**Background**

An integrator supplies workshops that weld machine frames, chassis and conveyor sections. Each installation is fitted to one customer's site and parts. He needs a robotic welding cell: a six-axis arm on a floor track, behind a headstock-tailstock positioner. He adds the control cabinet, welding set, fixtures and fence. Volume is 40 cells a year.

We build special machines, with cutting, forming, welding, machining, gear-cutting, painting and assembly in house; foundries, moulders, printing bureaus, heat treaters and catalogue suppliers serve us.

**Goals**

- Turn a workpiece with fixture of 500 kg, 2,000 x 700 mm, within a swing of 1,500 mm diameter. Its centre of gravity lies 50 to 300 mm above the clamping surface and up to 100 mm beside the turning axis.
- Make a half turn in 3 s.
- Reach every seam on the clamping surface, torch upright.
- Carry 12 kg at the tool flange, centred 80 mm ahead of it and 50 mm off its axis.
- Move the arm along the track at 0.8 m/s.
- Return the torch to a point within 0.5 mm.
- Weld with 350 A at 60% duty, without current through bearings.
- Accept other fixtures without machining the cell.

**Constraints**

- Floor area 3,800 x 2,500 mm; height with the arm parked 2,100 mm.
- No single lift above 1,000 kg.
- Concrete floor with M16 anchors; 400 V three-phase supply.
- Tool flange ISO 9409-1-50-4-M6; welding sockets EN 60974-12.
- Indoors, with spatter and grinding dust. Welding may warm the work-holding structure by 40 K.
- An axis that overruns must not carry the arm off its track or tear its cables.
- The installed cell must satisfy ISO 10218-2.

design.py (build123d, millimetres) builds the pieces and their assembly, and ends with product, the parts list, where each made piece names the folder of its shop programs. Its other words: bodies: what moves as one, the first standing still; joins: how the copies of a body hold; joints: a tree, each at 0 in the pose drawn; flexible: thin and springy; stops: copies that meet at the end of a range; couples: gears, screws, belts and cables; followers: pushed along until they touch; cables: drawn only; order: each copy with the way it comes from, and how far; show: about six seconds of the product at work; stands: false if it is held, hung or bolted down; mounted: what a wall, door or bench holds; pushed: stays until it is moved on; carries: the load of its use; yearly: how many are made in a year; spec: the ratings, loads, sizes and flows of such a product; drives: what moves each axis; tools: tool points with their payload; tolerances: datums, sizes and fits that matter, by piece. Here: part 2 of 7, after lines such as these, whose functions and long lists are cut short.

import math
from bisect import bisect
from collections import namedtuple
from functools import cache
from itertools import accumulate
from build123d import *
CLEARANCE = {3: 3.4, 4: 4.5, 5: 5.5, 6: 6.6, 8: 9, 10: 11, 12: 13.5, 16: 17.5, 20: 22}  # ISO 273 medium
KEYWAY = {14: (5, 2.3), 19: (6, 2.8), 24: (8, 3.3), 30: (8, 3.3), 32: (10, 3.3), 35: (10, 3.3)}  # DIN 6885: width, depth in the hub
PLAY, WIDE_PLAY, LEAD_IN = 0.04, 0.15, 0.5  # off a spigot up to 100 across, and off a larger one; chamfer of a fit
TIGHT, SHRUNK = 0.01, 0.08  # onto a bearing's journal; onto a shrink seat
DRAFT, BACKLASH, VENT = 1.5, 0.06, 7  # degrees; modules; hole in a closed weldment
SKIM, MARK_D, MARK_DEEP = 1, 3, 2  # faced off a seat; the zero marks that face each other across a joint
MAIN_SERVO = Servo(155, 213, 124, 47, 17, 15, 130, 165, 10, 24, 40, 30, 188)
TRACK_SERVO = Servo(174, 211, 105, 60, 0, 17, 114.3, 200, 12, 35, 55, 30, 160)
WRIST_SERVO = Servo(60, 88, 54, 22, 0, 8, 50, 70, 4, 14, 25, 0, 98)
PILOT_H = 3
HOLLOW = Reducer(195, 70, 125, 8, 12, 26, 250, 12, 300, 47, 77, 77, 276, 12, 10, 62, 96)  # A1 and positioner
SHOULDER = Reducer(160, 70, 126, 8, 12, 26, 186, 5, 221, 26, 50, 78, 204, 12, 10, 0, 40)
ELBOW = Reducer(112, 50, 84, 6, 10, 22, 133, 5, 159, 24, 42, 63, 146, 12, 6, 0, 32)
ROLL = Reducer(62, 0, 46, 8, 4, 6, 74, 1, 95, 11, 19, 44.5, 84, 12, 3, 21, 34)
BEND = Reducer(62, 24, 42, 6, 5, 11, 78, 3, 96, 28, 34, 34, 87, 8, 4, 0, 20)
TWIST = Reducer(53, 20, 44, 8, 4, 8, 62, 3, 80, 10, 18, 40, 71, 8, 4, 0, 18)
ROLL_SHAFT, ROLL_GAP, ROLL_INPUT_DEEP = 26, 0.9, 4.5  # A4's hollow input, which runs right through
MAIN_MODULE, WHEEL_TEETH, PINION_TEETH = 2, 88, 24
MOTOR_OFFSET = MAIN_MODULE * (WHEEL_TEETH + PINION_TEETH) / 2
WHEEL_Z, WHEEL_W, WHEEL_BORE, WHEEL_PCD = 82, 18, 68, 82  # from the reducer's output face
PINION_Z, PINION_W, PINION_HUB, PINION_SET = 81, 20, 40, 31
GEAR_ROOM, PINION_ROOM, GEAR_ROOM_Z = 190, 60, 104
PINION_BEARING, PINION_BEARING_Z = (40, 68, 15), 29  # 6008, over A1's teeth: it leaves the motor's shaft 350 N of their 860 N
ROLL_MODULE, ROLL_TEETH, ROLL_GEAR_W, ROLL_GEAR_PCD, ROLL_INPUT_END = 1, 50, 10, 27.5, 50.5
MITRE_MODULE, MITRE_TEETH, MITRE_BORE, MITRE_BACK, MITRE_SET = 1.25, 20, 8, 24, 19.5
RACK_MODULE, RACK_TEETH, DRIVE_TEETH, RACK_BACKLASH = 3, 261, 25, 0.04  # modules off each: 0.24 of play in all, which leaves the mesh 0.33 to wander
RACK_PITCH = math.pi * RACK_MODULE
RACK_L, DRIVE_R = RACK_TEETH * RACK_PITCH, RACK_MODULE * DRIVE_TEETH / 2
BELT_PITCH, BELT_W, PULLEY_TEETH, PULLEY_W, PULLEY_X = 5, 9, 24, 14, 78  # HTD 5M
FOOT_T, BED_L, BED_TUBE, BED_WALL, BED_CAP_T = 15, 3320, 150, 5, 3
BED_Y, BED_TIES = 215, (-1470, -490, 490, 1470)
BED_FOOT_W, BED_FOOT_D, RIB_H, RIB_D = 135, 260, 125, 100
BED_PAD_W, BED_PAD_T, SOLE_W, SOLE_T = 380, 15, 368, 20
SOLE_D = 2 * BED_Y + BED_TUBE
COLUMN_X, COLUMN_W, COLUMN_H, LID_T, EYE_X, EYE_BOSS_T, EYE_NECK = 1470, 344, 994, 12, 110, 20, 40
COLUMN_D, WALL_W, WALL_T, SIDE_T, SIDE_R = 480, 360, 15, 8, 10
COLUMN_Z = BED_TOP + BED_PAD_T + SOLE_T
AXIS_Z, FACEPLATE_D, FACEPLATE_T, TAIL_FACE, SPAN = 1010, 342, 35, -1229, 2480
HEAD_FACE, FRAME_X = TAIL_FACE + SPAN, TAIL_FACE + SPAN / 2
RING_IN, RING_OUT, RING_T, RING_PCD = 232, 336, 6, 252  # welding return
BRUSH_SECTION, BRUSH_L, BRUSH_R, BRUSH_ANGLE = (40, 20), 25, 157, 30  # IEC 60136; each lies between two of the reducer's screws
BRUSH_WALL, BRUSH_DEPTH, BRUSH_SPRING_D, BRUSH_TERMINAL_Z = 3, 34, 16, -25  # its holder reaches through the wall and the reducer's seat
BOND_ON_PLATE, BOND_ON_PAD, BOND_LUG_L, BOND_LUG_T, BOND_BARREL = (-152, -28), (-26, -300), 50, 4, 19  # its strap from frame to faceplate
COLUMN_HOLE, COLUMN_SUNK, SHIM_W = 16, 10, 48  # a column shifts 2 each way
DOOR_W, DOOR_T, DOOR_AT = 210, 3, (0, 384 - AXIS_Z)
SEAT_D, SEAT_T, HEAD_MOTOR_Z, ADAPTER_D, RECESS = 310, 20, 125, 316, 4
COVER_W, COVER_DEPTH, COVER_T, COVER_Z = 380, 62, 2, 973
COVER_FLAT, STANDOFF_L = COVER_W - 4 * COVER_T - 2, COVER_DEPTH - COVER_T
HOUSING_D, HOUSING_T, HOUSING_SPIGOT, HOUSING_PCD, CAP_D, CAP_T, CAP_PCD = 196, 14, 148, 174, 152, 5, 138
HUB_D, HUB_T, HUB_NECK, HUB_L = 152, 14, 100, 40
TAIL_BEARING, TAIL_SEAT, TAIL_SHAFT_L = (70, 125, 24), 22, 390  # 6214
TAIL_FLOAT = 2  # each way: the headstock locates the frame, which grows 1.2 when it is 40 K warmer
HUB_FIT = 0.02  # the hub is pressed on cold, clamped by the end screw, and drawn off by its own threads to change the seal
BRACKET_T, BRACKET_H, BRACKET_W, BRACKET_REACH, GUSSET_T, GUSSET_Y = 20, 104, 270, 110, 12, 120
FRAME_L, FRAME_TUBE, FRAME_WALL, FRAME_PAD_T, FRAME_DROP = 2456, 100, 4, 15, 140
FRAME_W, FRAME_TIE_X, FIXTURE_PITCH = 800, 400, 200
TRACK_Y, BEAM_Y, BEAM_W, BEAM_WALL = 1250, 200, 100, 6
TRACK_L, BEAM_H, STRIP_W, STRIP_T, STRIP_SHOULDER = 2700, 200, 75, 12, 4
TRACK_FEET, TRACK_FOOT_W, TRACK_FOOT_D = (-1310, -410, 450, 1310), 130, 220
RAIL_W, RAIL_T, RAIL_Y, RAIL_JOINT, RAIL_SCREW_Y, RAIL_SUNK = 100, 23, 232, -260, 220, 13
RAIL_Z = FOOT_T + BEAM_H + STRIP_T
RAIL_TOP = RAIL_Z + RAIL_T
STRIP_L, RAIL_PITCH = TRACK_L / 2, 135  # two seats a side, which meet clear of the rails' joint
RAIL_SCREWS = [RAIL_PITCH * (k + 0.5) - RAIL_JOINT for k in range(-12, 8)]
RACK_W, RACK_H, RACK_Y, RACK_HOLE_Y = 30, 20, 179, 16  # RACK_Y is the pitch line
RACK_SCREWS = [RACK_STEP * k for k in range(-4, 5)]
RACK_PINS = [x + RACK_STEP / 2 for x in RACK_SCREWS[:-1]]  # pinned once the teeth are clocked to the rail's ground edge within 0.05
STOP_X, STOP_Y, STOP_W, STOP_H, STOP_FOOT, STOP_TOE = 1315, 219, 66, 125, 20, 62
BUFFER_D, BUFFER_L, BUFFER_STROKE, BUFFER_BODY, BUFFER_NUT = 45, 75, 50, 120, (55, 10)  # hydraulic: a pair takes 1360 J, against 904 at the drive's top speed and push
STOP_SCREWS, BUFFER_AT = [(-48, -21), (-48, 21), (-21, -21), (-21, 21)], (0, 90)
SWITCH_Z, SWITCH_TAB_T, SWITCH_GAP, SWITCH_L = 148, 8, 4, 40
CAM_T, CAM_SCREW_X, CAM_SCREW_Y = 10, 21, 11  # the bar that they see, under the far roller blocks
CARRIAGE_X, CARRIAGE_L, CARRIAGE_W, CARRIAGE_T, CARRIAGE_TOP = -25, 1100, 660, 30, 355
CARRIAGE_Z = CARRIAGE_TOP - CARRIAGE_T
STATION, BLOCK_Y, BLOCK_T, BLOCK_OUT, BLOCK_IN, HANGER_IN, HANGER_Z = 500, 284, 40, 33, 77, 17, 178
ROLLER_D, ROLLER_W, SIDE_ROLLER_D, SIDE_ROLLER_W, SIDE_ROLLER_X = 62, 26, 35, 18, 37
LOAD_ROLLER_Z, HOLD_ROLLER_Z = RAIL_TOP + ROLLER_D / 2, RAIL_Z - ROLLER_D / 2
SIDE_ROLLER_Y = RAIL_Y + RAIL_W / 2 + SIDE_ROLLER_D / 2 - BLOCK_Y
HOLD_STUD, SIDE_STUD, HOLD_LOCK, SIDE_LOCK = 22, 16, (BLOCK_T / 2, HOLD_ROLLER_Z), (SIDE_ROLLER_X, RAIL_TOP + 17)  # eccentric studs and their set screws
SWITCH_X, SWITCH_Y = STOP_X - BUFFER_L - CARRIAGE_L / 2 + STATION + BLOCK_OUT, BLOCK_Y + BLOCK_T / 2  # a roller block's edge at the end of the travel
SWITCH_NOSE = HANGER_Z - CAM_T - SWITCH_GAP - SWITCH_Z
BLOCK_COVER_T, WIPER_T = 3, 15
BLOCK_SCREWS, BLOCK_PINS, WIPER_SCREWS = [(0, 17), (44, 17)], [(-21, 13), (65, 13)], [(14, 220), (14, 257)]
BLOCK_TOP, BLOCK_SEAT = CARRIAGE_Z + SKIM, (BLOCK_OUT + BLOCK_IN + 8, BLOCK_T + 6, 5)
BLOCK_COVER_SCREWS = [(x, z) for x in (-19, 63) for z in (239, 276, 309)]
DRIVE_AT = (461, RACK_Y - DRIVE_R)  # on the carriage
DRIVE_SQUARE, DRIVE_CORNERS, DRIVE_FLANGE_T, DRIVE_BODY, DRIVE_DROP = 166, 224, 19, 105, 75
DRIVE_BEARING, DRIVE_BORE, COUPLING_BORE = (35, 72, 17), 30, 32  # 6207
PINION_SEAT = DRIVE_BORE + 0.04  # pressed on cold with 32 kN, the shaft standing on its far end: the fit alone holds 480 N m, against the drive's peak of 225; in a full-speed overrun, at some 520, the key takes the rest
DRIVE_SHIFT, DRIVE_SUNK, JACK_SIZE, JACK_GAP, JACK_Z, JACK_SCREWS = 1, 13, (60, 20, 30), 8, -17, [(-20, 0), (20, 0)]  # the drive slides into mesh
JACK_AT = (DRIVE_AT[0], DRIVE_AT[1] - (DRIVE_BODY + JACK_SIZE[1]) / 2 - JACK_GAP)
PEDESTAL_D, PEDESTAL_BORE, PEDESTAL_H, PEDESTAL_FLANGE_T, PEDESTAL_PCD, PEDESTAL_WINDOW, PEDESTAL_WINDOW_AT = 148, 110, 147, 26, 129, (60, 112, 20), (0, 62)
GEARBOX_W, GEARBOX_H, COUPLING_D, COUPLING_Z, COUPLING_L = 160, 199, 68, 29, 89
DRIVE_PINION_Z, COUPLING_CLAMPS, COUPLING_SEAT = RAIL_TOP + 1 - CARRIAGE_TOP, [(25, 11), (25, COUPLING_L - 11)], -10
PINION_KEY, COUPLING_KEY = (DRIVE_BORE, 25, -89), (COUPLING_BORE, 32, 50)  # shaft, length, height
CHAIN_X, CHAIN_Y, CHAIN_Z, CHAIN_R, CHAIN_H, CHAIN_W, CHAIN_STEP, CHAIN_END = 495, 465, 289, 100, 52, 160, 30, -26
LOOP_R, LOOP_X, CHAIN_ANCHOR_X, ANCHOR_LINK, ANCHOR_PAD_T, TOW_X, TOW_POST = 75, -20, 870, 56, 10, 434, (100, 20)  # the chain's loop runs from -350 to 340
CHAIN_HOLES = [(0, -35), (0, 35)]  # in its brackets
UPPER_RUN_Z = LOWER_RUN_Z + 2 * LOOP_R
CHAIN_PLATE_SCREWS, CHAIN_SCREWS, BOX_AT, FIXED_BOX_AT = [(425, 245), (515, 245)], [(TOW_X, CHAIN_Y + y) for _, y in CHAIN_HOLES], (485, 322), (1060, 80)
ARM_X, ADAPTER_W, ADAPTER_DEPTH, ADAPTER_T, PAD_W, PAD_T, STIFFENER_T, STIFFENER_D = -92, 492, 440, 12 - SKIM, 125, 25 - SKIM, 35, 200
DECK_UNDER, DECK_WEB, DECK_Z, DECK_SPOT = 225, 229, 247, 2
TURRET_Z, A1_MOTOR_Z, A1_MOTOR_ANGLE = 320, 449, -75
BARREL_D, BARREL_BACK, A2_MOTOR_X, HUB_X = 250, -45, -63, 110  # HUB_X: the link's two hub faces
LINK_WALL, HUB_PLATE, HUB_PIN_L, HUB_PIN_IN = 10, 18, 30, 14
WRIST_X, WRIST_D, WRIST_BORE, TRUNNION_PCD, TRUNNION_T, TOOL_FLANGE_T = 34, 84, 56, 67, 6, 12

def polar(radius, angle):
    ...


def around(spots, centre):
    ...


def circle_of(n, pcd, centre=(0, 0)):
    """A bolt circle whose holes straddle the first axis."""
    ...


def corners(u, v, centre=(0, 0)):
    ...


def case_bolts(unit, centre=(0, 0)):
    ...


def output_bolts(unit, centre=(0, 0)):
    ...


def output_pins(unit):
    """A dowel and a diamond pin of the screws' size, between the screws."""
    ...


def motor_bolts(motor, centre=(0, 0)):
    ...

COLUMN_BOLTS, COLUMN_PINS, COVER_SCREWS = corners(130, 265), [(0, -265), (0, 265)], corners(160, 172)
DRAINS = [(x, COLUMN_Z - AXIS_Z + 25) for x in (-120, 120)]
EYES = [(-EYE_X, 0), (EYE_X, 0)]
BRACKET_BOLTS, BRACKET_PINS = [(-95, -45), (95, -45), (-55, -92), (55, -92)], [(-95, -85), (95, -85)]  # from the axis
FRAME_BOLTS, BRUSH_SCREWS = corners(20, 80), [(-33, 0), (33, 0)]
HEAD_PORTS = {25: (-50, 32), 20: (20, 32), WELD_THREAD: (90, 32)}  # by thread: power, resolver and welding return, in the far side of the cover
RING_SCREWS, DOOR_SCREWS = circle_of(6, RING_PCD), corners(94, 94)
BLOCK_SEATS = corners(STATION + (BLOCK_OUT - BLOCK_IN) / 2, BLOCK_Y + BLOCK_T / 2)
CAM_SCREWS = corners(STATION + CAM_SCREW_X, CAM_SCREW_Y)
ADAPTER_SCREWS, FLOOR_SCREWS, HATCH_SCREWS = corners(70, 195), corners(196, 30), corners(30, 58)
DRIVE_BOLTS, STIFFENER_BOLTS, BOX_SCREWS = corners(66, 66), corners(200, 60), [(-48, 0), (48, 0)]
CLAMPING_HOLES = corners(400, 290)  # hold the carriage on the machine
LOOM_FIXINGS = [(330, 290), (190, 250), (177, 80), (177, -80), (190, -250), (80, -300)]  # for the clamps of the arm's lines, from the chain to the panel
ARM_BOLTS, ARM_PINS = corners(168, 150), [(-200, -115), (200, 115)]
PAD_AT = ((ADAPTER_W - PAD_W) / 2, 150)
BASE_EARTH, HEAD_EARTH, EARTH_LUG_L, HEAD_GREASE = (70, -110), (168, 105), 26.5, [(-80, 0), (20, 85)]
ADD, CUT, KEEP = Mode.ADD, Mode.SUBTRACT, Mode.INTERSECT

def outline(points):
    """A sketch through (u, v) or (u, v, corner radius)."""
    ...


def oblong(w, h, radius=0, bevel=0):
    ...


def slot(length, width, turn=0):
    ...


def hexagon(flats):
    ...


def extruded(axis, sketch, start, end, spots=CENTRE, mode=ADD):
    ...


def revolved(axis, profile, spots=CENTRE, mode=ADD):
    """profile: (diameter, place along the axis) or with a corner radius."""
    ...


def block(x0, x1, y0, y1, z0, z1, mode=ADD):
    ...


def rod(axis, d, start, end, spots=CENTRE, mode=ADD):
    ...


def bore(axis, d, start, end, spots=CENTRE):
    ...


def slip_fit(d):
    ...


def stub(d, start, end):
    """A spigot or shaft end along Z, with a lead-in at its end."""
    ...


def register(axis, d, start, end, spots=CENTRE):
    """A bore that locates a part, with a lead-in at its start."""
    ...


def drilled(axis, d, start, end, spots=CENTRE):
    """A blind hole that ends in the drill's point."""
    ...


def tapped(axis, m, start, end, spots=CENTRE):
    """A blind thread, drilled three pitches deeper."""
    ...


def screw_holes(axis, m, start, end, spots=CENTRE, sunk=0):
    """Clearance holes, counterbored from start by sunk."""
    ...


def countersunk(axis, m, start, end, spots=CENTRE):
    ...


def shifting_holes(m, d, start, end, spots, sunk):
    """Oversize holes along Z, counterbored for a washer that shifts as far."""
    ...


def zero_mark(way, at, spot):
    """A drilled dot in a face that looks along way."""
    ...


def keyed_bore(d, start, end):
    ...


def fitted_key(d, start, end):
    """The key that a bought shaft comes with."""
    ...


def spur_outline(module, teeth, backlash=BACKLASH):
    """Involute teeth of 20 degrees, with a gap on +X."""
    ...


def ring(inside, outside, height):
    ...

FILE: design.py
def carrier_profile(unit, gap):
    """The output's rim, with the main bearing as a collar."""
    rim, race, end = unit.out_d + 2 * gap, (unit.out_d + unit.body) / 2 + 2 * gap, unit.length
    return [(rim, 0.3 * end - gap), (race, 0.3 * end - gap), (race, 0.6 * end + gap), (rim, 0.6 * end + gap), (rim, 0.8 * end + gap)]


@cache
def reducer_case(unit):
    with BuildPart() as case:
        for end in (unit.nose, unit.length):
            stub(slip_fit(unit.body), unit.front, end)
        stub(slip_fit(unit.flange), unit.front, unit.back)
        revolved("Z", [(0, 0), (unit.out_d + 0.08, 0), *carrier_profile(unit, 0.04), (0, 0.8 * unit.length + 0.04)], mode=CUT)
        bore("Z", unit.in_d + 0.08, 0, unit.length)
        bore("Z", unit.in_d + 6.08, 0.85 * unit.length - 0.04, 0.93 * unit.length + 0.04)
        screw_holes("Z", unit.m, unit.front, unit.back, case_bolts(unit))
    return case.part


@cache
def reducer_output(unit):
    with BuildPart() as output:
        revolved("Z", [(0, 0), (unit.out_d, 0), *carrier_profile(unit, 0), (0, 0.8 * unit.length)])
        stub(slip_fit(unit.pilot), 0, -PILOT_H)
        if unit.bore:
            bore("Z", unit.bore, -PILOT_H, unit.length)
        bore("Z", unit.in_d + 1, unit.length / 2 - 0.5, unit.length)
        bore("Z", unit.out_m, 0, unit.deep, output_bolts(unit))
        if unit in (SHOULDER, ELBOW):
            bore("Z", unit.out_m, 0, HUB_PIN_IN + 1, output_pins(unit))
    return output.part


def input_shaft(unit, end):
    """The reducer's input, with its bearing as a collar."""
    rod("Z", unit.in_d, unit.length / 2, end)
    rod("Z", unit.in_d + 6, 0.85 * unit.length, 0.93 * unit.length)


@cache
def make_hollow_input():
    with BuildPart() as sleeve:
        input_shaft(HOLLOW, WHEEL_Z)
        stub(slip_fit(WHEEL_BORE), WHEEL_Z, WHEEL_Z + WHEEL_W)
        bore("Z", HOLLOW.bore, 0, WHEEL_Z + WHEEL_W)
        bore("Z", 6, WHEEL_Z - 13, WHEEL_Z, circle_of(6, WHEEL_PCD))
    return sleeve.part


def input_gear(unit, motor, motor_x):
    face = HUB_X - motor_x
    with BuildPart() as shaft:
        input_shaft(unit, face - PILOT_H - 1)
        keyed_bore(motor.shaft, face - motor.shaft_l, face)
    return shaft.part


ROLL_FOOT, ROLL_END = ROLL.back - ROLL.length, ROLL.back - ROLL_INPUT_END  # A4's unit is drawn from the seat of its flange
ROLL_HOLES, ROLL_OUTPUTS, ROLL_INPUTS = ([polar(pcd / 2, 360 * k / n) for k in range(n)] for n, pcd in ((ROLL.n, ROLL.pcd), (ROLL.out_n, ROLL.out_pcd), (6, ROLL_GEAR_PCD)))


def make_roll_case():
    seam = 0.8 * ROLL_FOOT
    with BuildPart() as case:
        rod("Z", ROLL.body, ROLL_FOOT, ROLL.back - ROLL.nose)
        chamfer(case.edges().filter_by(GeomType.CIRCLE), 0.8)
        rod("Z", ROLL.flange, 0, ROLL.back - ROLL.front)
        bore("Z", 3.5, 0, ROLL.back, ROLL_HOLES)
        revolved("Z", corners(0.8, 0.25, (ROLL.body, seam + 0.25)), mode=CUT)  # the input cover's seam
        bore("Z", 0.07 * ROLL.body, ROLL_FOOT, ROLL_FOOT + 2, circle_of(6, 0.86 * ROLL.body))  # and its screws
        bore("Z", ROLL.out_d + ROLL_GAP, 2, ROLL.back)
        bore("Z", ROLL_SHAFT + ROLL_GAP, ROLL_FOOT, ROLL.back)
    return case.part


def make_roll_output():
    with BuildPart() as output:
        rod("Z", ROLL.out_d, 2.3, ROLL.back)
        chamfer(output.edges().filter_by(GeomType.CIRCLE), LEAD_IN)
        bore("Z", ROLL.out_m, ROLL.back - ROLL.deep, ROLL.back, ROLL_OUTPUTS)
        bore("Z", ROLL_SHAFT + 5, ROLL.back - 1, ROLL.back)
        bore("Z", ROLL_SHAFT + ROLL_GAP, 0, ROLL.back)
    return output.part


def make_roll_input():
    with BuildPart() as sleeve:
        rod("Z", ROLL_SHAFT, ROLL_END, ROLL.back + 1)
        rod("Z", ROLL.in_d, ROLL_END, ROLL_FOOT - 0.4)
        bore("Z", 3, ROLL_END, ROLL_END + ROLL_INPUT_DEEP, ROLL_INPUTS)
        bore("Z", ROLL.bore, ROLL_END, ROLL.back + 1)
        chamfer(sleeve.faces().sort_by(Axis.Z)[-1].edges(), LEAD_IN)
    return sleeve.part


def make_bend_input():
    end = PULLEY_X + PULLEY_W / 2 - WRIST_X
    with BuildPart() as shaft:
        input_shaft(BEND, end - PULLEY_W)
        rod("Z", WRIST_SERVO.shaft, BEND.length, end)
        fitted_key(WRIST_SERVO.shaft, end - PULLEY_W + 1, end - 1)
    return shaft.part


def make_twist_input():
    with BuildPart() as hub:
        input_shaft(TWIST, TWIST.length)
        bore("Z", MITRE_BORE + PLAY, 0, TWIST.length)
        block(MITRE_BORE / 2 - 0.98, MITRE_BORE / 2 + 1, -4, 4, TWIST.length / 2, TWIST.length)  # the flat of a D bore
    return hub.part


@cache
def make_centre_gear():
    with BuildPart() as wheel:
        extruded("Z", spur_outline(MAIN_MODULE, WHEEL_TEETH), 0, WHEEL_W)
        register("Z", WHEEL_BORE, 0, WHEEL_W)
        revolved("Z", [(0, WHEEL_W - 7), (WHEEL_PCD + 16, WHEEL_W - 7, 1.5), (WHEEL_PCD + 16, WHEEL_W), (0, WHEEL_W)], mode=CUT)
        screw_holes("Z", 6, WHEEL_W, 0, circle_of(6, WHEEL_PCD))
    return wheel.part


A1_PINION_L, HEAD_PINION_L = A1_MOTOR_Z - DECK_Z - PINION_Z - 6, HEAD_MOTOR_Z - PINION_Z - 4
A1_PINION_FLOOR = A1_MOTOR_Z - DECK_Z - PINION_Z - MAIN_SERVO.shaft_l
A1_KEYWAY_END = A1_PINION_FLOOR + 5


def pinion_blank(length, hub, *steps):
    extruded("Z", spur_outline(MAIN_MODULE, PINION_TEETH), 0, PINION_W)
    revolved("Z", [(0, PINION_W), *steps, (hub, steps[-1][1] if steps else PINION_W), (hub, length - 1), (hub - 2, length), (0, length)])


def make_a1_pinion():
    d, _, width = PINION_BEARING
    with BuildPart() as pinion:
        pinion_blank(A1_PINION_L, d - 0.2, (d + 2.8, PINION_W), (d + 2.8, PINION_BEARING_Z), (d + TIGHT, PINION_BEARING_Z), (d + TIGHT, PINION_BEARING_Z + width))
        bore("Z", MAIN_SERVO.shaft, A1_PINION_FLOOR, A1_PINION_L)
        keyed_bore(MAIN_SERVO.shaft, A1_KEYWAY_END, A1_PINION_L)
        bore("X", 9, 0, PINION_HUB, [(0, A1_KEYWAY_END)])  # the slotting tool runs out here
        screw_holes("Z", 8, 0, A1_PINION_L, sunk=9)
    return pinion.part


def make_head_pinion():
    with BuildPart() as pinion:
        pinion_blank(HEAD_PINION_L, PINION_HUB)
        keyed_bore(MAIN_SERVO.shaft, 0, HEAD_PINION_L)
        bore("Y", 6, 0, PINION_HUB, [(0, PINION_SET)])
    return pinion.part


# ================================================================ positioner
def box_tube(w, h, wall, length):
    """Hollow section along X, about its middle."""
    with BuildSketch(mode=Mode.PRIVATE) as section:
        RectangleRounded(w, h, 2 * wall)
        RectangleRounded(w - 2 * wall, h - 2 * wall, wall, mode=CUT)
    extruded("X", section.sketch, -length / 2, length / 2)


def tie(size, wall, length):
    with BuildPart() as tube:
        box_tube(size, size, wall, length)
        bore("Z", VENT, -size, 0)
    return tube.part


@cache
def make_bed_tube():
    with BuildPart() as tube:
        box_tube(BED_TUBE, BED_TUBE, BED_WALL, BED_L - 2 * BED_CAP_T)
        screw_holes("Z", 12, BED_TUBE, 0, [(x + side * COLUMN_X, y - BED_Y) for x, y in COLUMN_BOLTS if y > 0 for side in (-1, 1)])  # room for the bolts' tips
    return tube.part


@cache
def make_bed_tie():
    return tie(BED_TUBE, BED_WALL, 2 * BED_Y - BED_TUBE)


@cache
def make_bed_cap():
    with BuildPart() as cap:
        extruded("Z", oblong(BED_TUBE - 4, BED_TUBE - 4, 8), 0, BED_CAP_T)
    return cap.part


@cache
def make_bed_foot():
    with BuildPart() as foot:
        extruded("Z", oblong(BED_FOOT_W, BED_FOOT_D, bevel=6), 0, FOOT_T)
        screw_holes("Z", 16, FOOT_T, 0, [(-38, 90), (38, 90)])  # floor anchors
    return foot.part


@cache
def make_bed_rib():
    with BuildPart() as rib:
        extruded("Z", outline([(0, 0), (RIB_D, 0), (RIB_D, 19), (15, RIB_H), (0, RIB_H)]), -FOOT_T / 2, FOOT_T / 2)
    return rib.part


@cache
def make_bed_pad():
    with BuildPart() as pad:
        extruded("Z", oblong(BED_PAD_W, SOLE_D, 3), 0, BED_PAD_T)
        extruded("Z", oblong(240, 340, 30), 0, BED_PAD_T, mode=CUT)
        bore("Z", 12, 0, BED_PAD_T, COLUMN_BOLTS)
        bore("Z", 10, 0, BED_PAD_T, COLUMN_PINS)
    return pad.part


@cache
def make_column_foot():
    """Faced with the column's bores after welding; shims take the place of the skim."""
    with BuildPart() as foot:
        extruded("Z", oblong(SOLE_W, SOLE_D, bevel=12), SKIM, SOLE_T)
        extruded("Z", oblong(240, 340, 30), 0, SOLE_T, mode=CUT)
        shifting_holes(12, COLUMN_HOLE, SOLE_T, 0, COLUMN_BOLTS, COLUMN_SUNK)
        bore("Z", 10, 0, SOLE_T, COLUMN_PINS)  # reamed with the pad, once both columns are in line within 0.2
    return foot.part


@cache
def make_column_shim():
    with BuildPart() as shim:
        extruded("Z", oblong(SHIM_W, SHIM_W, 4), 0, SKIM)
        screw_holes("Z", 12, SKIM, 0)
    return shim.part


def channel(width, height, t, r):
    """A folded U that stands on v = 0."""
    w = width / 2
    return outline([(-w, height), (-w, 0, r + t), (w, 0, r + t), (w, height), (w - t, height), (w - t, t, r), (t - w, t, r), (t - w, height)])


@cache
def make_column_side():
    with BuildPart() as side:
        extruded("X", channel(COLUMN_W, (COLUMN_D - WALL_W) / 2, SIDE_T, SIDE_R), -COLUMN_H / 2, COLUMN_H / 2)
    return side.part


def wall_blank():
    """A column's wall about the turning axis, its outside on z = WALL_T."""
    block(-WALL_W / 2, WALL_W / 2, COLUMN_Z - AXIS_Z, COLUMN_Z + COLUMN_H - AXIS_Z, 0, WALL_T)


@cache
def make_tail_wall():
    with BuildPart() as wall:
        wall_blank()
        bore("Z", HOUSING_D + 2, WALL_T, WALL_T - SKIM)  # both walls are faced and bored in line after welding
        register("Z", HOUSING_SPIGOT, WALL_T - SKIM, 0)
        bore("Z", 8, 0, WALL_T, circle_of(6, HOUSING_PCD))
        bore("Z", CLEARANCE[6], 0, WALL_T, DRAINS)
    return wall.part


def brush_places(down):
    """About the turning axis, with +Y toward it."""
    return [Rot(0, 0, down + 90 + side * BRUSH_ANGLE) * Pos(0, -BRUSH_R, 0) for side in (-1, 1)]


def brush_section(room, radius=0):
    return oblong(*[size + 2 * room for size in BRUSH_SECTION], radius)


def make_head_front_wall():
    with BuildPart() as wall:
        wall_blank()
        bore("Z", HOLLOW.body + 4, 0, WALL_T)
        for place in brush_places(-90):
            with Locations(place):
                extruded("Z", brush_section(BRUSH_WALL + 0.5, 3), 0, WALL_T, mode=CUT)
                bore("Z", 5, 0, WALL_T, BRUSH_SCREWS)
        zero_mark("+Z", WALL_T, (0, FACEPLATE_D / 2 + MARK_D))
    return wall.part


def make_head_back_wall():
    with BuildPart() as wall:
        wall_blank()
        extruded("Z", oblong(324, 364, 80), 0, WALL_T, [(0, COVER_Z - AXIS_Z)], CUT)  # the drive goes in here
        bore("Z", 6, 0, WALL_T, around(COVER_SCREWS, (0, COVER_Z - AXIS_Z)) + [HEAD_EARTH])
        extruded("Z", oblong(DOOR_W - 44, DOOR_W - 44, 20), 0, WALL_T, [DOOR_AT], CUT)
        bore("Z", 4, 0, WALL_T, around(DOOR_SCREWS, DOOR_AT))
    return wall.part


def make_inspection_cover():
    with BuildPart() as cover:
        extruded("Z", oblong(DOOR_W, DOOR_W, 8), 0, DOOR_T)
        countersunk("Z", 4, DOOR_T, 0, DOOR_SCREWS)
    return cover.part


@cache
def make_column_lid():
    with BuildPart() as lid:
        extruded("Z", oblong(COLUMN_W, COLUMN_D, SIDE_R + SIDE_T), 0, LID_T)
        bore("Z", EYE_NECK + 0.6, 0, LID_T, EYES)
    return lid.part


@cache
def make_eye_boss():
    """Its neck passes the lid, so that it takes the eye bolt's whole thread"""
    top = EYE_BOSS_T + LID_T
    with BuildPart() as boss:
        revolved("Z", [(16, 0), (50, 0), (50, EYE_BOSS_T), (EYE_NECK, EYE_BOSS_T), (EYE_NECK, top - 1), (EYE_NECK - 2, top), (16, top)])
    return boss.part


def make_reducer_seat():
    with BuildPart() as seat_ring:
        rod("Z", SEAT_D, 0, SEAT_T)
        register("Z", HOLLOW.body, SEAT_T, 0)
        bore("Z", HOLLOW.m, 0, SEAT_T, case_bolts(HOLLOW))
        for place in brush_places(0):
            with Locations(place):
                extruded("Z", brush_section(BRUSH_WALL + 1, 3), 0, SEAT_T, mode=CUT)
    return seat_ring.part


def make_motor_adapter():
    """Closes the gear room behind the headstock's reducer and carries the offset motor"""
    front, motor = HOLLOW.length - RECESS, [(MOTOR_OFFSET, 0)]
    with BuildPart() as adapter:
        with BuildSketch(Plane.XY.offset(front)) as plan:
            Circle(ADAPTER_D / 2)
            with Locations(*motor):
                Rectangle(MAIN_SERVO.side + 5, MAIN_SERVO.side + 5)
            fillet([v for v in plan.vertices() if v.X > MOTOR_OFFSET], 14)
        extrude(amount=HEAD_MOTOR_Z - front)
        register("Z", HOLLOW.flange, front, HOLLOW.length)
        bore("Z", GEAR_ROOM, front, GEAR_ROOM_Z)
        bore("Z", PINION_ROOM, front, HEAD_MOTOR_Z, motor)
        register("Z", MAIN_SERVO.pilot, HEAD_MOTOR_Z, HEAD_MOTOR_Z - RECESS, motor)
        screw_holes("Z", HOLLOW.m, HEAD_MOTOR_Z, front, case_bolts(HOLLOW), sunk=14)
        tapped("Z", MAIN_SERVO.m, HEAD_MOTOR_Z, HEAD_MOTOR_Z - 18, [s for s in motor_bolts(MAIN_SERVO, motor[0]) if s[0] > MOTOR_OFFSET])
        bore("Z", MAIN_SERVO.m, GEAR_ROOM_Z, HEAD_MOTOR_Z, [s for s in motor_bolts(MAIN_SERVO, motor[0]) if s[0] < MOTOR_OFFSET] + HEAD_GREASE)
    return adapter.part


def make_drive_cover():
    """A folded tray with relieved corners, its outside on z = 0."""
    with BuildPart() as cover:
        for axis in "XY":
            extruded(axis, channel(COVER_W, COVER_DEPTH - 0.5, COVER_T, COVER_T), -COVER_FLAT / 2, COVER_FLAT / 2)
        screw_holes("Z", 6, 0, COVER_T, COVER_SCREWS)
        for thread, at in HEAD_PORTS.items():
            bore("X", thread + 0.4, COVER_W / 2 - COVER_T, COVER_W / 2, [at])
    return cover.part


@cache
def make_cover_standoff():
    with BuildPart() as standoff:
        extruded("Z", hexagon(10), 0, STANDOFF_L)
        rod("Z", 6, -10, 0)
        bore("Z", 6, STANDOFF_L - 14, STANDOFF_L)
    return standoff.part


@cache
def make_tail_housing():
    """Its outer face lies on z = 0."""
    _, seat_d, width = TAIL_BEARING
    floor, spigot, back = -TAIL_SEAT - width - TAIL_FLOAT, slip_fit(HOUSING_SPIGOT), -HOUSING_T - SKIM
    with BuildPart() as housing:
        revolved("Z", [(seat_d + 2, 0), (HOUSING_D - 2, 0), (HOUSING_D, -1), (HOUSING_D, back), (spigot, back), (spigot, floor - 5), (spigot - 2, floor - 6),
                       (seat_d - 11, floor - 6), (seat_d - 11, floor), (seat_d, floor), (seat_d, -1)])
        screw_holes("Z", 8, 0, back, circle_of(6, HOUSING_PCD), sunk=8)
        tapped("Z", 5, 0, -13, circle_of(4, CAP_PCD))
    return housing.part


def make_tail_cap():
    spigot, end = TAIL_BEARING[1] - 0.2, TAIL_FLOAT - TAIL_SEAT
    with BuildPart() as cap:
        revolved("Z", [(0, CAP_T), (CAP_D - 1, CAP_T), (CAP_D, CAP_T - 0.5), (CAP_D, 0), (spigot, 0), (spigot, end + 1), (spigot - 2, end), (112, end), (112, -3), (0, -3)])
        bore("Z", 10, -3, CAP_T)
        countersunk("Z", 5, CAP_T, 0, circle_of(4, CAP_PCD))
    return cap.part


TAIL_BACK = TAIL_FACE - FACEPLATE_T
TAIL_SHOULDER = -COLUMN_X - COLUMN_W / 2 - HOUSING_T + TAIL_SEAT + TAIL_BEARING[2] - TAIL_BACK  # from the faceplate's back
TAIL_THREAD = (PILOT_H - TAIL_SHAFT_L, TAIL_SHOULDER - TAIL_BEARING[2] - 2)  # M70x2 for a KMK14 nut


def make_tail_shaft():
    d, _, width = TAIL_BEARING
    end, relief = TAIL_THREAD
    with BuildPart() as shaft:
        revolved("Z", [(0, end), (d - 3, end), (d, end + 1.5), (d, relief), (d - 3, relief), (d - 3, relief + 4), (d + TIGHT, relief + 4), (d + TIGHT, TAIL_SHOULDER), (d + 10, TAIL_SHOULDER),
                       (d + 10, -HUB_L - width), (d + TIGHT, -HUB_L - width), (d + TIGHT, 0), (d - PLAY, 0), (d - PLAY, PILOT_H - 0.5), (d - 1, PILOT_H), (0, PILOT_H)])
        tapped("Z", 12, PILOT_H, PILOT_H - 26)
    return shaft.part


def make_tail_hub():
    d = TAIL_BEARING[0] + TIGHT - HUB_FIT
    with BuildPart() as hub:
        revolved("Z", [(d + 2, 0), (HUB_D - 2, 0), (HUB_D, -1), (HUB_D, -HUB_T), (HUB_NECK, -HUB_T), (HUB_NECK, 8 - HUB_L), (HUB_NECK - 2, 6 - HUB_L), (82, 6 - HUB_L), (82, -HUB_L),
                       (d + 2, -HUB_L), (d, 1 - HUB_L), (d, -1)])
        bore("Z", HOLLOW.out_m, -HUB_T, 0, output_bolts(HOLLOW))
    return hub.part


def make_tail_nut():
    with BuildPart() as nut:  # KMK14, with its own locking insert
        revolved("Z", [(70, 0), (85, 0), (92, 2), (92, 14), (70, 14)])
        with PolarLocations(46, 4):
            Box(7, 8, 30, mode=CUT)
    return nut.part


def faceplate():
    """Its front lies on z = 0 and looks along +Z."""
    rod("Z", FACEPLATE_D, -FACEPLATE_T, 0)
    register("Z", HOLLOW.pilot, -FACEPLATE_T, RECESS - FACEPLATE_T)  # H7
    screw_holes("Z", HOLLOW.out_m, 0, -FACEPLATE_T, output_bolts(HOLLOW), sunk=13)
    bore("Z", 12, -FACEPLATE_T, 0, BRACKET_BOLTS + [(u, -v) for u, v in BRACKET_BOLTS])
    drilled("Z", 10, 0, -22, BRACKET_PINS)


def make_tail_faceplate():
    with BuildPart() as plate:
        faceplate()
        screw_holes("Z", 12, 0, -FACEPLATE_T, sunk=13)  # the end screw draws plate, hub and bearing against the shaft's collar
    return plate.part


def make_head_faceplate():
    with BuildPart() as plate:
        faceplate()
        bore("Z", 12, -FACEPLATE_T, 0)
        floor = RING_T - FACEPLATE_T
        revolved("Z", [(RING_IN - 1, -FACEPLATE_T), (RING_OUT + 1, -FACEPLATE_T), (RING_OUT + 1, floor), (RING_IN - 1, floor)], mode=CUT)  # left bare
        tapped("Z", 6, floor, floor + 12, RING_SCREWS)
        tapped("Z", 10, 0, -15, [BOND_ON_PLATE])  # in a bare patch
        zero_mark("+Y", FACEPLATE_D / 2, (0, floor + 4))
    return plate.part


def make_return_ring():
    with BuildPart() as track:  # the screws lie inside the brushes' track
        rod("Z", RING_OUT, 0, RING_T)
        bore("Z", RING_IN, 0, RING_T)
        countersunk("Z", 6, RING_T, 0, RING_SCREWS)
    return track.part


BRUSH_GAP = COLUMN_X - COLUMN_W / 2 - HEAD_FACE - FACEPLATE_T
BRUSH_BACK, BRUSH_FLOOR = BRUSH_GAP - BRUSH_L, BRUSH_WALL - BRUSH_DEPTH


@cache
def make_brush_holder():
    """A cartridge whose flange lies on the wall, at z = 0; the brush's pigtails run beside the spring to the terminal in its outer side."""
    with BuildPart() as holder:
        extruded("Z", oblong(80, 30, 8), 0, 5)
        extruded("Z", brush_section(BRUSH_WALL, 3), -BRUSH_DEPTH, BRUSH_GAP - 3)
        extruded("Z", brush_section(0.04), BRUSH_FLOOR, BRUSH_GAP, mode=CUT)
        screw_holes("Z", 5, 5, 0, BRUSH_SCREWS)
    return holder.part


@cache
def make_brush():
    with BuildPart() as brush:
        extruded("Z", brush_section(0), BRUSH_BACK, BRUSH_GAP)
    return brush.part


def make_brush_spring():
    """42 free and 18 as fitted: 21 N on a new brush, 14 N after 8 of wear, and 3 of stroke back for run-out"""
    return ring(BRUSH_SPRING_D - 2.2, BRUSH_SPRING_D, BRUSH_BACK - BRUSH_FLOOR)


def make_centre_point():
    with BuildPart() as centre:  # teaches the arm the turning axis
        revolved("Z", [(0, -16), (10, -16), (12, -15), (12, -4), (9.4, -4), (9.4, 0), (20, 0), (20, 3), (1, 18), (0, 18)])
    return centre.part

def make_grease_nipple():
    with BuildPart() as nipple:  # DIN 3404 button head
        extruded("Z", hexagon(22), 0, 4)
        revolved("Z", [(2, -7), (10, -7), (10, 7), (16, 7), (16, 9), (12, 10), (2, 10)])
    return nipple.part


@cache
def make_bracket_back():
    bottom = BRACKET_T - FRAME_DROP
    with BuildPart() as back:
        block(-BRACKET_W / 2, BRACKET_W / 2, bottom, bottom + BRACKET_H, 0, BRACKET_T)
        screw_holes("Z", 12, BRACKET_T, 0, BRACKET_BOLTS)
        bore("Z", 10, 0, BRACKET_T, BRACKET_PINS)
    return back.part


END_TUBE_X = (SPAN - FRAME_L + FRAME_TUBE) / 2  # from the faceplate


@cache
def make_bracket_sole():
    with BuildPart() as sole:
        block(8, BRACKET_REACH, -BRACKET_W / 2, BRACKET_W / 2, 0, BRACKET_T)
        screw_holes("Z", 12, BRACKET_T, 0, around(FRAME_BOLTS, (END_TUBE_X, 0)))
    return sole.part


@cache
def make_gusset():
    with BuildPart() as gusset:
        extruded("Z", outline([(10, 0), (86, 0), (86, 11), (11, 98), (0, 98), (0, 10)]), -GUSSET_T / 2, GUSSET_T / 2)
    return gusset.part


def mitred_tube(length):
    """The long side looks to -Y."""
    half = FRAME_TUBE / 2
    box_tube(FRAME_TUBE, FRAME_TUBE, FRAME_WALL, length + 10)
    extruded("Z", outline([(-length / 2 - 1, -half - 1), (length / 2 + 1, -half - 1), (length / 2 - FRAME_TUBE - 1, half + 1), (FRAME_TUBE + 1 - length / 2, half + 1)]), -FRAME_TUBE, FRAME_TUBE, mode=KEEP)


@cache
def make_frame_side():
    with BuildPart() as tube:
        mitred_tube(FRAME_L)
    return tube.part


@cache
def make_frame_end():
    with BuildPart() as tube:
        mitred_tube(FRAME_W)
        screw_holes("Z", 12, FRAME_TUBE, 0, [(v, u) for u, v in FRAME_BOLTS])  # room for the bolts' tips
    return tube.part


@cache
def make_frame_tie():
    return tie(FRAME_TUBE, FRAME_WALL, FRAME_W - 2 * FRAME_TUBE)


@cache
def make_frame_end_pad():
    with BuildPart() as pad:
        extruded("Z", oblong(FRAME_TUBE, FRAME_W - 20, 2), 0, FRAME_PAD_T)
        bore("Z", 12, 0, FRAME_PAD_T, FRAME_BOLTS)
        bore("Z", 10, 0, FRAME_PAD_T, [BOND_ON_PAD])  # the faced top is left bare
    return pad.part


@cache
def make_frame_strip():
    with BuildPart() as strip:
        extruded("Z", oblong(FRAME_L - 2 * FRAME_TUBE - 2, 70), 0, FRAME_PAD_T)
        bore("Z", 12, 0, FRAME_PAD_T, [(FIXTURE_PITCH * k, 0) for k in range(-5, 6)])  # fixtures are bolted here
        bore("Z", 10, 0, FRAME_PAD_T, [(FIXTURE_PITCH * k, 0) for k in (-3.5, 3.5)])  # and located by dowels
    return strip.part


# ================================================================ track
@cache
def make_track_beam():
    with BuildPart() as beam:
        box_tube(BEAM_W, BEAM_H, BEAM_WALL, TRACK_L)
    return beam.part


@cache
def make_beam_cap():
    with BuildPart() as cap:
        extruded("Z", oblong(BEAM_W - 4, BEAM_H - 4, 10), 0, BED_CAP_T)
        bore("Z", VENT, 0, BED_CAP_T)
    return cap.part


@cache
def make_track_tie():
    return tie(BED_TUBE, BED_WALL, 2 * BEAM_Y - BEAM_W)


@cache
def make_track_foot():
    with BuildPart() as foot:
        extruded("Z", oblong(TRACK_FOOT_W, TRACK_FOOT_D, bevel=16), 0, FOOT_T)
        screw_holes("Z", 16, FOOT_T, 0, [(-30, 70)])  # floor anchor
        bore("Z", 16, 0, FOOT_T, [(30, 70)])  # levelling screw
    return foot.part


@cache
def make_rail_seat():
    """Seat and shoulder are milled on the welded bed; the shoulder lines up both lengths of rail and takes the side rollers' push."""
    with BuildPart() as strip:
        block(0, STRIP_L, -STRIP_W / 2, STRIP_W / 2, 0, STRIP_T + STRIP_SHOULDER)
        block(0, STRIP_L, RAIL_Y - RAIL_W / 2 - BEAM_Y, STRIP_W, STRIP_T, STRIP_T + STRIP_SHOULDER, CUT)
        bore("Z", 10, 0, STRIP_T, [(x, RAIL_SCREW_Y - BEAM_Y) for x in RAIL_SCREWS if x > 0])
    return strip.part


def rail(start, end):
    """Drilled for either side of the track; the rollers run on its +Y edge."""
    def within(spots):
        return [(x, y - RAIL_Y) for x, y in spots if start < x < end]

    with BuildPart() as bar:
        block(start, end, -RAIL_W / 2, RAIL_W / 2, 0, RAIL_T)
        screw_holes("Z", 10, RAIL_T, 0, within([(x, RAIL_SCREW_Y) for x in RAIL_SCREWS]), sunk=RAIL_SUNK)
        bore("Z", 8, 0, RAIL_T, within([(x, RACK_Y + RACK_HOLE_Y) for x in RACK_SCREWS]))
        bore("Z", 6, 0, RAIL_T, within([(x, RACK_Y + RACK_HOLE_Y) for x in RACK_PINS]))
        bore("Z", 12, 0, RAIL_T, within([(side * (STOP_X + u), STOP_Y + v) for side in (-1, 1) for u, v in STOP_SCREWS]))
    return bar.part


@cache
def make_long_rail():
    return rail(-TRACK_L / 2, -RAIL_JOINT - 0.1)


@cache
def make_short_rail():
    return rail(0.1 - RAIL_JOINT, TRACK_L / 2)


def make_rack():
    """The pitch line lies on y = 0, the teeth look to -Y, and it ends in the middle of a gap."""
    slope, root, end = math.tan(math.radians(20)), 1.25 * RACK_MODULE, RACK_L / 2 - 0.1
    half = RACK_PITCH / 4 - RACK_BACKLASH * RACK_MODULE / 2
    flank = [(half - slope * RACK_MODULE, -RACK_MODULE), (half + slope * (root - 0.3), root - 0.3), (half + slope * root + 0.3, root)]
    tooth = [(-u, v) for u, v in flank[::-1]] + flank
    teeth = [(RACK_PITCH * (k - RACK_TEETH // 2) + u, v) for k in range(RACK_TEETH) for u, v in tooth]
    with BuildPart() as rack:
        extruded("Z", outline([(-end, root), *teeth, (end, root), (end, RACK_W - RACK_MODULE), (-end, RACK_W - RACK_MODULE)]), 0, RACK_H)
        countersunk("Z", 8, RACK_H, 0, [(x, RACK_HOLE_Y) for x in RACK_SCREWS])
        bore("Z", 6, 0, RACK_H, [(x, RACK_HOLE_Y) for x in RACK_PINS])  # H7, reamed with the rails; both are soft here
    return rack.part


@cache
def make_end_stop():
    """Its foot reaches forward under the buffer, where the screws hold the struck side down."""
    heel = TRACK_L / 2 - STOP_X
    with BuildPart() as stop:
        extruded("Y", outline([(-STOP_TOE, 0), (heel, 0), (heel, STOP_H), (0, STOP_H), (0, STOP_FOOT, 11), (-STOP_TOE, STOP_FOOT)]), -STOP_W / 2, STOP_W / 2)
        screw_holes("Z", 12, STOP_FOOT, 0, STOP_SCREWS)
        bore("X", BUFFER_D, 0, heel, [BUFFER_AT])
    return stop.part


@cache
def make_track_buffer():
    with BuildPart() as absorber:  # its head comes to rest on the body at the end of the stroke
        revolved("Z", [(0, -BUFFER_BODY), (BUFFER_D - 2, -BUFFER_BODY), (BUFFER_D, 1 - BUFFER_BODY), (BUFFER_D, 0), (20, 0), (20, BUFFER_STROKE),
                       (30, BUFFER_STROKE), (30, BUFFER_L), (0, BUFFER_L)])
    return absorber.part


@cache
def make_limit_switch():
    with BuildPart() as switch:  # looks up at the cam as it passes over; its two nuts set the gap
        rod("Z", 12, SWITCH_NOSE - SWITCH_L, SWITCH_NOSE)
        extruded("Z", hexagon(17), 0, 4)
    return switch.part


@cache
def make_switch_tab():
    root = BEAM_Y + BEAM_W / 2 - SWITCH_Y
    with BuildPart() as tab:
        extruded("Z", outline([(-25, root), (25, root), (25, 18, 8), (-25, 18, 8)]), -SWITCH_TAB_T, 0)
        extruded("Z", slot(26, 12.5), -SWITCH_TAB_T, 0, mode=CUT)  # sets where the switch trips
    return tab.part


def make_switch_cam():
    """Keeps a switch covered from where it trips to the buffer, so that its limit holds there after a restart too."""
    with BuildPart() as cam:
        extruded("Z", oblong(2 * (STATION + BLOCK_OUT), BLOCK_T), 0, CAM_T)
        countersunk("Z", 5, CAM_T, 0, CAM_SCREWS)
    return cam.part


def make_carriage_plate():
    """Its top lies on z = 0."""
    arm = (ARM_X, 0)
    with BuildPart() as plate:
        extruded("Z", oblong(CARRIAGE_L, CARRIAGE_W, bevel=16), -CARRIAGE_T, 0)
        extruded("Z", oblong(130, 380, 40), -CARRIAGE_T, 0, [(-430, 0), (265, 0)], CUT)  # lightening
        extruded("Z", slot(DRIVE_BODY + 2 * DRIVE_SHIFT, DRIVE_BODY, 90), -CARRIAGE_T, 0, [DRIVE_AT], CUT)
        extruded("Z", oblong(*BLOCK_SEAT), -CARRIAGE_T, SKIM - CARRIAGE_T, BLOCK_SEATS, CUT)
        bore("Z", 10, -CARRIAGE_T, 0, [s for u, v in BLOCK_PINS for s in corners(STATION - u, BLOCK_Y + v)])  # H7
        drilled("Z", 10, 0, -21, around(ARM_PINS, arm))  # H7; blind, so that the dowels cannot sink through
        shifting_holes(10, 10 + 2 * DRIVE_SHIFT, -CARRIAGE_T, 0, around(DRIVE_BOLTS, DRIVE_AT), DRIVE_SUNK)
        screw_holes("Z", 12, 0, -CARRIAGE_T, [s for u, v in BLOCK_SCREWS for s in corners(STATION - u, BLOCK_Y + v)] + around(STIFFENER_BOLTS, arm), sunk=13)
        bore("Z", 16, -CARRIAGE_T, 0, around(ARM_BOLTS, arm))
        bore("Z", 8, -CARRIAGE_T, 0, CHAIN_PLATE_SCREWS + around(JACK_SCREWS, JACK_AT) + around(ADAPTER_SCREWS, arm) + LOOM_FIXINGS)
        screw_holes("Z", 6, 0, -CARRIAGE_T, CLAMPING_HOLES)
    return plate.part


def make_jack_block():
    w, d, h = JACK_SIZE
    with BuildPart() as jack:  # its screw pushes the drive toward the rack
        extruded("Z", oblong(w, d), -h, 0)
        screw_holes("Z", 8, -h, 0, JACK_SCREWS)
        bore("Y", 10, -d, d, [(0, JACK_Z)])
    return jack.part


def make_stiffener():
    with BuildPart() as slab:
        extruded("Z", oblong(ADAPTER_W, STIFFENER_D, 3), 0, STIFFENER_T)
        extruded("Z", oblong(320, 100, 30), 0, STIFFENER_T, mode=CUT)
        bore("Z", 12, 0, STIFFENER_T, STIFFENER_BOLTS)
    return slab.part


def make_adapter_plate():
    with BuildPart() as plate:
        extruded("Z", oblong(ADAPTER_W, ADAPTER_DEPTH, 3), 0, ADAPTER_T)
        screw_holes("Z", 16, ADAPTER_T, 0, ARM_BOLTS)
        countersunk("Z", 8, ADAPTER_T, 0, ADAPTER_SCREWS)
        bore("Z", 10, 0, ADAPTER_T, ARM_PINS)  # reamed with the pads after welding
    return plate.part


@cache
def make_arm_pad():
    """Turned over, it serves the other two corners."""
    half = PAD_W / 2
    with BuildPart() as pad:
        extruded("Z", outline([(-half, -half, 3), (half, -half, 3), (half, 10, 20), (10, half, 20), (-half, half, 3)]), -PAD_T / 2, PAD_T / 2, [PAD_AT])
        screw_holes("Z", 16, PAD_T, -PAD_T, ARM_BOLTS[2:3])
        bore("Z", 10, -PAD_T, PAD_T, ARM_PINS[1:])
    return pad.part


def roller_block(hand):
    """The load and hold-down rollers' studs lie on x = 0, the face toward the rail on y = 0; heights are from the floor."""
    def handed(points):
        return [(hand * p[0], *p[1:]) for p in points]

    bay, roof = 2 * SIDE_ROLLER_X - HANGER_IN, RAIL_TOP + 5
    with BuildPart() as body:
        extruded("Y", outline(handed([(-BLOCK_OUT, HANGER_Z), (HANGER_IN, HANGER_Z, 4), (HANGER_IN, roof, 6.5), (bay, roof, 6.5), (bay, RAIL_Z), (BLOCK_IN, RAIL_Z),
                                      (BLOCK_IN, BLOCK_TOP), (-BLOCK_OUT, BLOCK_TOP)])), 0, BLOCK_T)
        bore("Y", 20, 0, BLOCK_T, [(0, LOAD_ROLLER_Z)])
        bore("Y", HOLD_STUD, 0, BLOCK_T, [(0, HOLD_ROLLER_Z)])  # H7
        drilled("Z", SIDE_STUD, roof, roof + 24, handed([(SIDE_ROLLER_X, SIDE_ROLLER_Y)]))  # H7
        bore("X", 8, -hand * BLOCK_OUT, 0, [HOLD_LOCK])  # the eccentrics are turned up to the rail, then locked
        bore("Y", 8, BLOCK_T, SIDE_ROLLER_Y, handed([SIDE_LOCK]))
        tapped("Z", 12, BLOCK_TOP, BLOCK_TOP - 22, handed(BLOCK_SCREWS))
        drilled("Z", 10, BLOCK_TOP, BLOCK_TOP - 17, handed(BLOCK_PINS))  # H7
        tapped("Y", 6, BLOCK_T, BLOCK_T - 11, handed(BLOCK_COVER_SCREWS))
        tapped("X", 6, -hand * BLOCK_OUT, hand * (12 - BLOCK_OUT), WIPER_SCREWS)
        tapped("Z", 5, HANGER_Z, HANGER_Z + 12, handed([(-CAM_SCREW_X, BLOCK_T / 2 + side * CAM_SCREW_Y) for side in (-1, 1)]))  # for the switch cam
    return body.part


@cache
def make_left_roller_block():
    return roller_block(1)


@cache
def make_right_roller_block():
    return roller_block(-1)


@cache
def make_block_cover():
    with BuildPart() as cover:
        block(-BLOCK_OUT, BLOCK_IN, RAIL_Z, CARRIAGE_Z - 0.5, -BLOCK_COVER_T / 2, BLOCK_COVER_T / 2)
        bore("Z", 18, -BLOCK_COVER_T, BLOCK_COVER_T, [(0, LOAD_ROLLER_Z)])  # for the grease gun
        screw_holes("Z", 6, BLOCK_COVER_T, -BLOCK_COVER_T, BLOCK_COVER_SCREWS)
    return cover.part


@cache
def make_wiper():
    edge, low, high = RAIL_Y + RAIL_W / 2 - BLOCK_Y + 1.5, RAIL_Z - 0.5, RAIL_TOP + 0.5
    with BuildPart() as wiper:
        extruded("Z", outline([(-30, RAIL_Z - 20, 3), (26, RAIL_Z - 20, 3), (26, RAIL_TOP + 20, 3), (-30, RAIL_TOP + 20, 3), (-30, high), (edge, high, 1), (edge, low, 1), (-30, low)]), -WIPER_T / 2, WIPER_T / 2)
        screw_holes("Z", 6, WIPER_T, -WIPER_T, WIPER_SCREWS)
    return wiper.part


@cache
def track_roller(d, width, stand, m, stud):
    """A sealed needle roller on its stud, whose shoulder lies on z = 0."""
    with BuildPart() as roller:
        revolved("Z", [(0, -stud), (m, -stud), (m, 0), (m + 8, 0), (m + 8, stand), (d, stand, 1), (d, stand + width, 1), (0, stand + width)])
        extruded("Z", hexagon(8), stand + width - 6, stand + width, mode=CUT)
        extruded("Z", hexagon(8), -stud, 5 - stud, mode=CUT)
    return roller.part


def make_drive_housing():
    """Its flange lies on the carriage, at z = 0."""
    _, seat_d, width = DRIVE_BEARING
    body, spigot, top = slip_fit(DRIVE_BODY), slip_fit(PEDESTAL_BORE), DRIVE_FLANGE_T
    with BuildPart() as housing:
        revolved("Z", [(seat_d + 1, -DRIVE_DROP), (body - 2, -DRIVE_DROP), (body, 1 - DRIVE_DROP), (body, 0), (DRIVE_CORNERS, 0), (DRIVE_CORNERS, top), (spigot, top),
                       (spigot, top + RECESS - 1), (spigot - 2, top + RECESS), (seat_d + 1, top + RECESS), (seat_d, top + RECESS - 0.5), (seat_d, top - width), (seat_d - 7, top - width),
                       (seat_d - 7, width - DRIVE_DROP), (seat_d, width - DRIVE_DROP), (seat_d, 0.5 - DRIVE_DROP)])
        extruded("Z", oblong(DRIVE_SQUARE, DRIVE_SQUARE), -DRIVE_DROP, top + RECESS, mode=KEEP)
        bore("Z", 10, 0, top, DRIVE_BOLTS)
        screw_holes("Z", 8, 0, top, circle_of(4, PEDESTAL_PCD), sunk=9)
    return housing.part


def make_pedestal():
    under = PEDESTAL_H - PEDESTAL_FLANGE_T
    with BuildPart() as pedestal:
        revolved("Z", [(PEDESTAL_BORE + 1, 0), (PEDESTAL_D, 0), (PEDESTAL_D, under, 6), (DRIVE_CORNERS, under), (DRIVE_CORNERS, PEDESTAL_H), (PEDESTAL_BORE + 1, PEDESTAL_H),
                       (PEDESTAL_BORE, PEDESTAL_H - 0.5), (PEDESTAL_BORE, 0.5)])
        extruded("Z", oblong(DRIVE_SQUARE, DRIVE_SQUARE), 0, PEDESTAL_H, mode=KEEP)
        extruded("Y", oblong(*PEDESTAL_WINDOW), -DRIVE_SQUARE, DRIVE_SQUARE, [PEDESTAL_WINDOW_AT], CUT)
        tapped("Z", 8, 0, 18, circle_of(4, PEDESTAL_PCD))
        countersunk("Z", 10, under, PEDESTAL_H, DRIVE_BOLTS)
    return pedestal.part


def make_drive_shaft():
    journal, low, top = DRIVE_BEARING[0] + TIGHT, DRIVE_PINION_Z + 0.5, COUPLING_Z + 41
    with BuildPart() as shaft:
        revolved("Z", [(0, low), (DRIVE_BORE - 2, low), (PINION_SEAT, low + 1), (PINION_SEAT, 0.5 - DRIVE_DROP), (journal - 1, 0.5 - DRIVE_DROP), (journal, 1 - DRIVE_DROP), (journal, DRIVE_FLANGE_T),
                       (42, DRIVE_FLANGE_T), (42, COUPLING_Z), (COUPLING_BORE, COUPLING_Z), (COUPLING_BORE, top - 1), (COUPLING_BORE - 2, top), (0, top)])
        for d, length, z in (PINION_KEY, COUPLING_KEY):
            extruded("X", slot(length, KEYWAY[d][0], 90), d / 2 - KEYWAY[d][0] / 2, d, [(0, z)], CUT)
        tapped("Z", 10, low, low + 20)
    return shaft.part


def make_track_pinion():
    length = -DRIVE_DROP - DRIVE_PINION_Z
    with BuildPart() as pinion:
        extruded("Z", spur_outline(RACK_MODULE, DRIVE_TEETH, RACK_BACKLASH), 0, RACK_H)
        rod("Z", 45, RACK_H, length)
        keyed_bore(DRIVE_BORE, 0, length)
    return pinion.part


def make_drive_spacer():
    """Between the inner rings, so that the end screw doesn't clamp through the balls"""
    d, _, width = DRIVE_BEARING
    return ring(d + 0.2, 44, DRIVE_FLANGE_T + DRIVE_DROP - 2 * width)


def make_pinion_washer():
    return ring(CLEARANCE[10], 42, 4)


def make_coupling():
    with BuildPart() as coupling:
        revolved("Z", [(0, 0), (COUPLING_D, 0, 2), (COUPLING_D, 38), (COUPLING_D - 6, 38), (COUPLING_D - 6, 42), (COUPLING_D, 42), (COUPLING_D, 47), (COUPLING_D - 6, 47),
                       (COUPLING_D - 6, 51), (COUPLING_D, 51), (COUPLING_D, COUPLING_L, 2), (0, COUPLING_L)])
        keyed_bore(COUPLING_BORE, 0, COUPLING_L)
        for z, end in ((22, 0), (COUPLING_L - 24, COUPLING_L)):  # the slits of its clamping hubs
            block(-COUPLING_D, 0, -COUPLING_D, COUPLING_D, z, z + 2, CUT)
            block(-2, 0, 0, COUPLING_D, z + 1, end, CUT)
        screw_holes("X", 8, -COUPLING_D / 2, 0, COUPLING_CLAMPS, sunk=COUPLING_D / 2 + COUPLING_SEAT)
        bore("X", 8, 0, COUPLING_D, COUPLING_CLAMPS)
    return coupling.part


def gearbox_output_profile(gap):
    return [(45 + 2 * gap, -10), (45 + 2 * gap, 60 - gap), (100 + 2 * gap, 60 - gap), (100 + 2 * gap, 110 + gap), (0, 110 + gap)]


def gearbox_input_profile(gap):
    return [(56 + 2 * gap, 150 - gap), (66 + 2 * gap, 150 - gap), (66 + 2 * gap, 165 + gap), (56 + 2 * gap, 165 + gap), (56 + 2 * gap, GEARBOX_H - RECESS), (0, GEARBOX_H - RECESS)]


def make_gearbox_case():
    with BuildPart() as case:
        extruded("Z", oblong(GEARBOX_W, GEARBOX_W, bevel=12), 0, 17)
        extruded("Z", oblong(GEARBOX_W, GEARBOX_W, bevel=40), 17, 139)
        bore("Z", 44, 17, 82, DRIVE_BOLTS)
        extruded("Z", oblong(TRACK_SERVO.side, TRACK_SERVO.side, bevel=19), 139, GEARBOX_H)
        for z, side, bevel in ((82, GEARBOX_W, 40), (GEARBOX_H - 4, TRACK_SERVO.side, 19)):  # seams of the ring gear and the motor's plate
            with BuildSketch(Plane.XY.offset(z)):
                Rectangle(side + 2, side + 2)
                add(oblong(side - 3, side - 3, bevel=bevel), mode=CUT)
            extrude(amount=1.5, mode=CUT)
        stub(slip_fit(PEDESTAL_BORE), 0, -10)
        revolved("Z", [(0, -10), *gearbox_output_profile(0.04)], mode=CUT)
        revolved("Z", [(0, 100), (56.08, 100), *gearbox_input_profile(0.04)], mode=CUT)
        bore("Z", TRACK_SERVO.pilot, GEARBOX_H - RECESS, GEARBOX_H)
        bore("Z", 10, 0, 17, DRIVE_BOLTS)
        bore("Z", TRACK_SERVO.m, GEARBOX_H - 24, GEARBOX_H, motor_bolts(TRACK_SERVO))
        front = -TRACK_SERVO.side / 2
        revolved("Y", [(10, front), (18, front), (18, front + 3), (10, front + 3)], [(26, 163)], CUT)  # plug over the clamp screw
    return case.part


def make_gearbox_output():
    with BuildPart() as shaft:
        revolved("Z", [(0, -89), (COUPLING_BORE, -89), (COUPLING_BORE, -10), *gearbox_output_profile(0)])
        fitted_key(COUPLING_BORE, -85, -45)
        bore("Z", 21, 79.5, 110)
    return shaft.part


def make_gearbox_input():
    with BuildPart() as hub:
        revolved("Z", [(0, 80), (20, 80), (20, 110.5), (56, 110.5), *gearbox_input_profile(0)])
        keyed_bore(TRACK_SERVO.shaft, GEARBOX_H - TRACK_SERVO.shaft_l, GEARBOX_H)
    return hub.part


def chain_links(pins):
    """Side plates from pin to pin, with two cross bars on each link."""
    for k, (a, b) in enumerate(zip(pins, pins[1:])):
        outer = CHAIN_W / 2 - 3 * (k % 2)
        with Locations(Pos((a[0] + b[0]) / 2, 0, (a[1] + b[1]) / 2) * Rot(0, -math.degrees(math.atan2(b[1] - a[1], b[0] - a[0])), 0)):
            for side in (-1, 1):
                extruded("Y", slot(math.dist(a, b) + CHAIN_H - k % 2, CHAIN_H - k % 2), side * outer, side * (outer - 4))
                block(-8, 8, 1 - outer, outer - 1, side * (CHAIN_H / 2 - 5), side * (CHAIN_H / 2 - 1))
    bore("Y", 9, -CHAIN_W, CHAIN_W, pins)


def chain_bracket(start, end, x, sole):
    block(start, end, 1 - CHAIN_W / 2, CHAIN_W / 2 - 1, sole, sole + 8)
    screw_holes("Z", 6, sole + 8, sole, around(CHAIN_HOLES, (x, 0)))


def make_chain_bend():
    """A short chain of its own that never moves: screwed to both ends of the tow post, it turns the lines up to the carriage."""
    low = UPPER_RUN_Z - CHAIN_Z
    with BuildPart() as bend:
        chain_links([(CHAIN_END, CHAIN_R), *[polar(CHAIN_R, 75 - CHAIN_STEP * k) for k in range(6)], (CHAIN_END, low)])
        for sole in (CHAIN_R - CHAIN_H / 2, low + CHAIN_H / 2 - 8):
            chain_bracket(CHAIN_END - 45, CHAIN_END - 7, TOW_X - CHAIN_X, sole)
    return bend.part
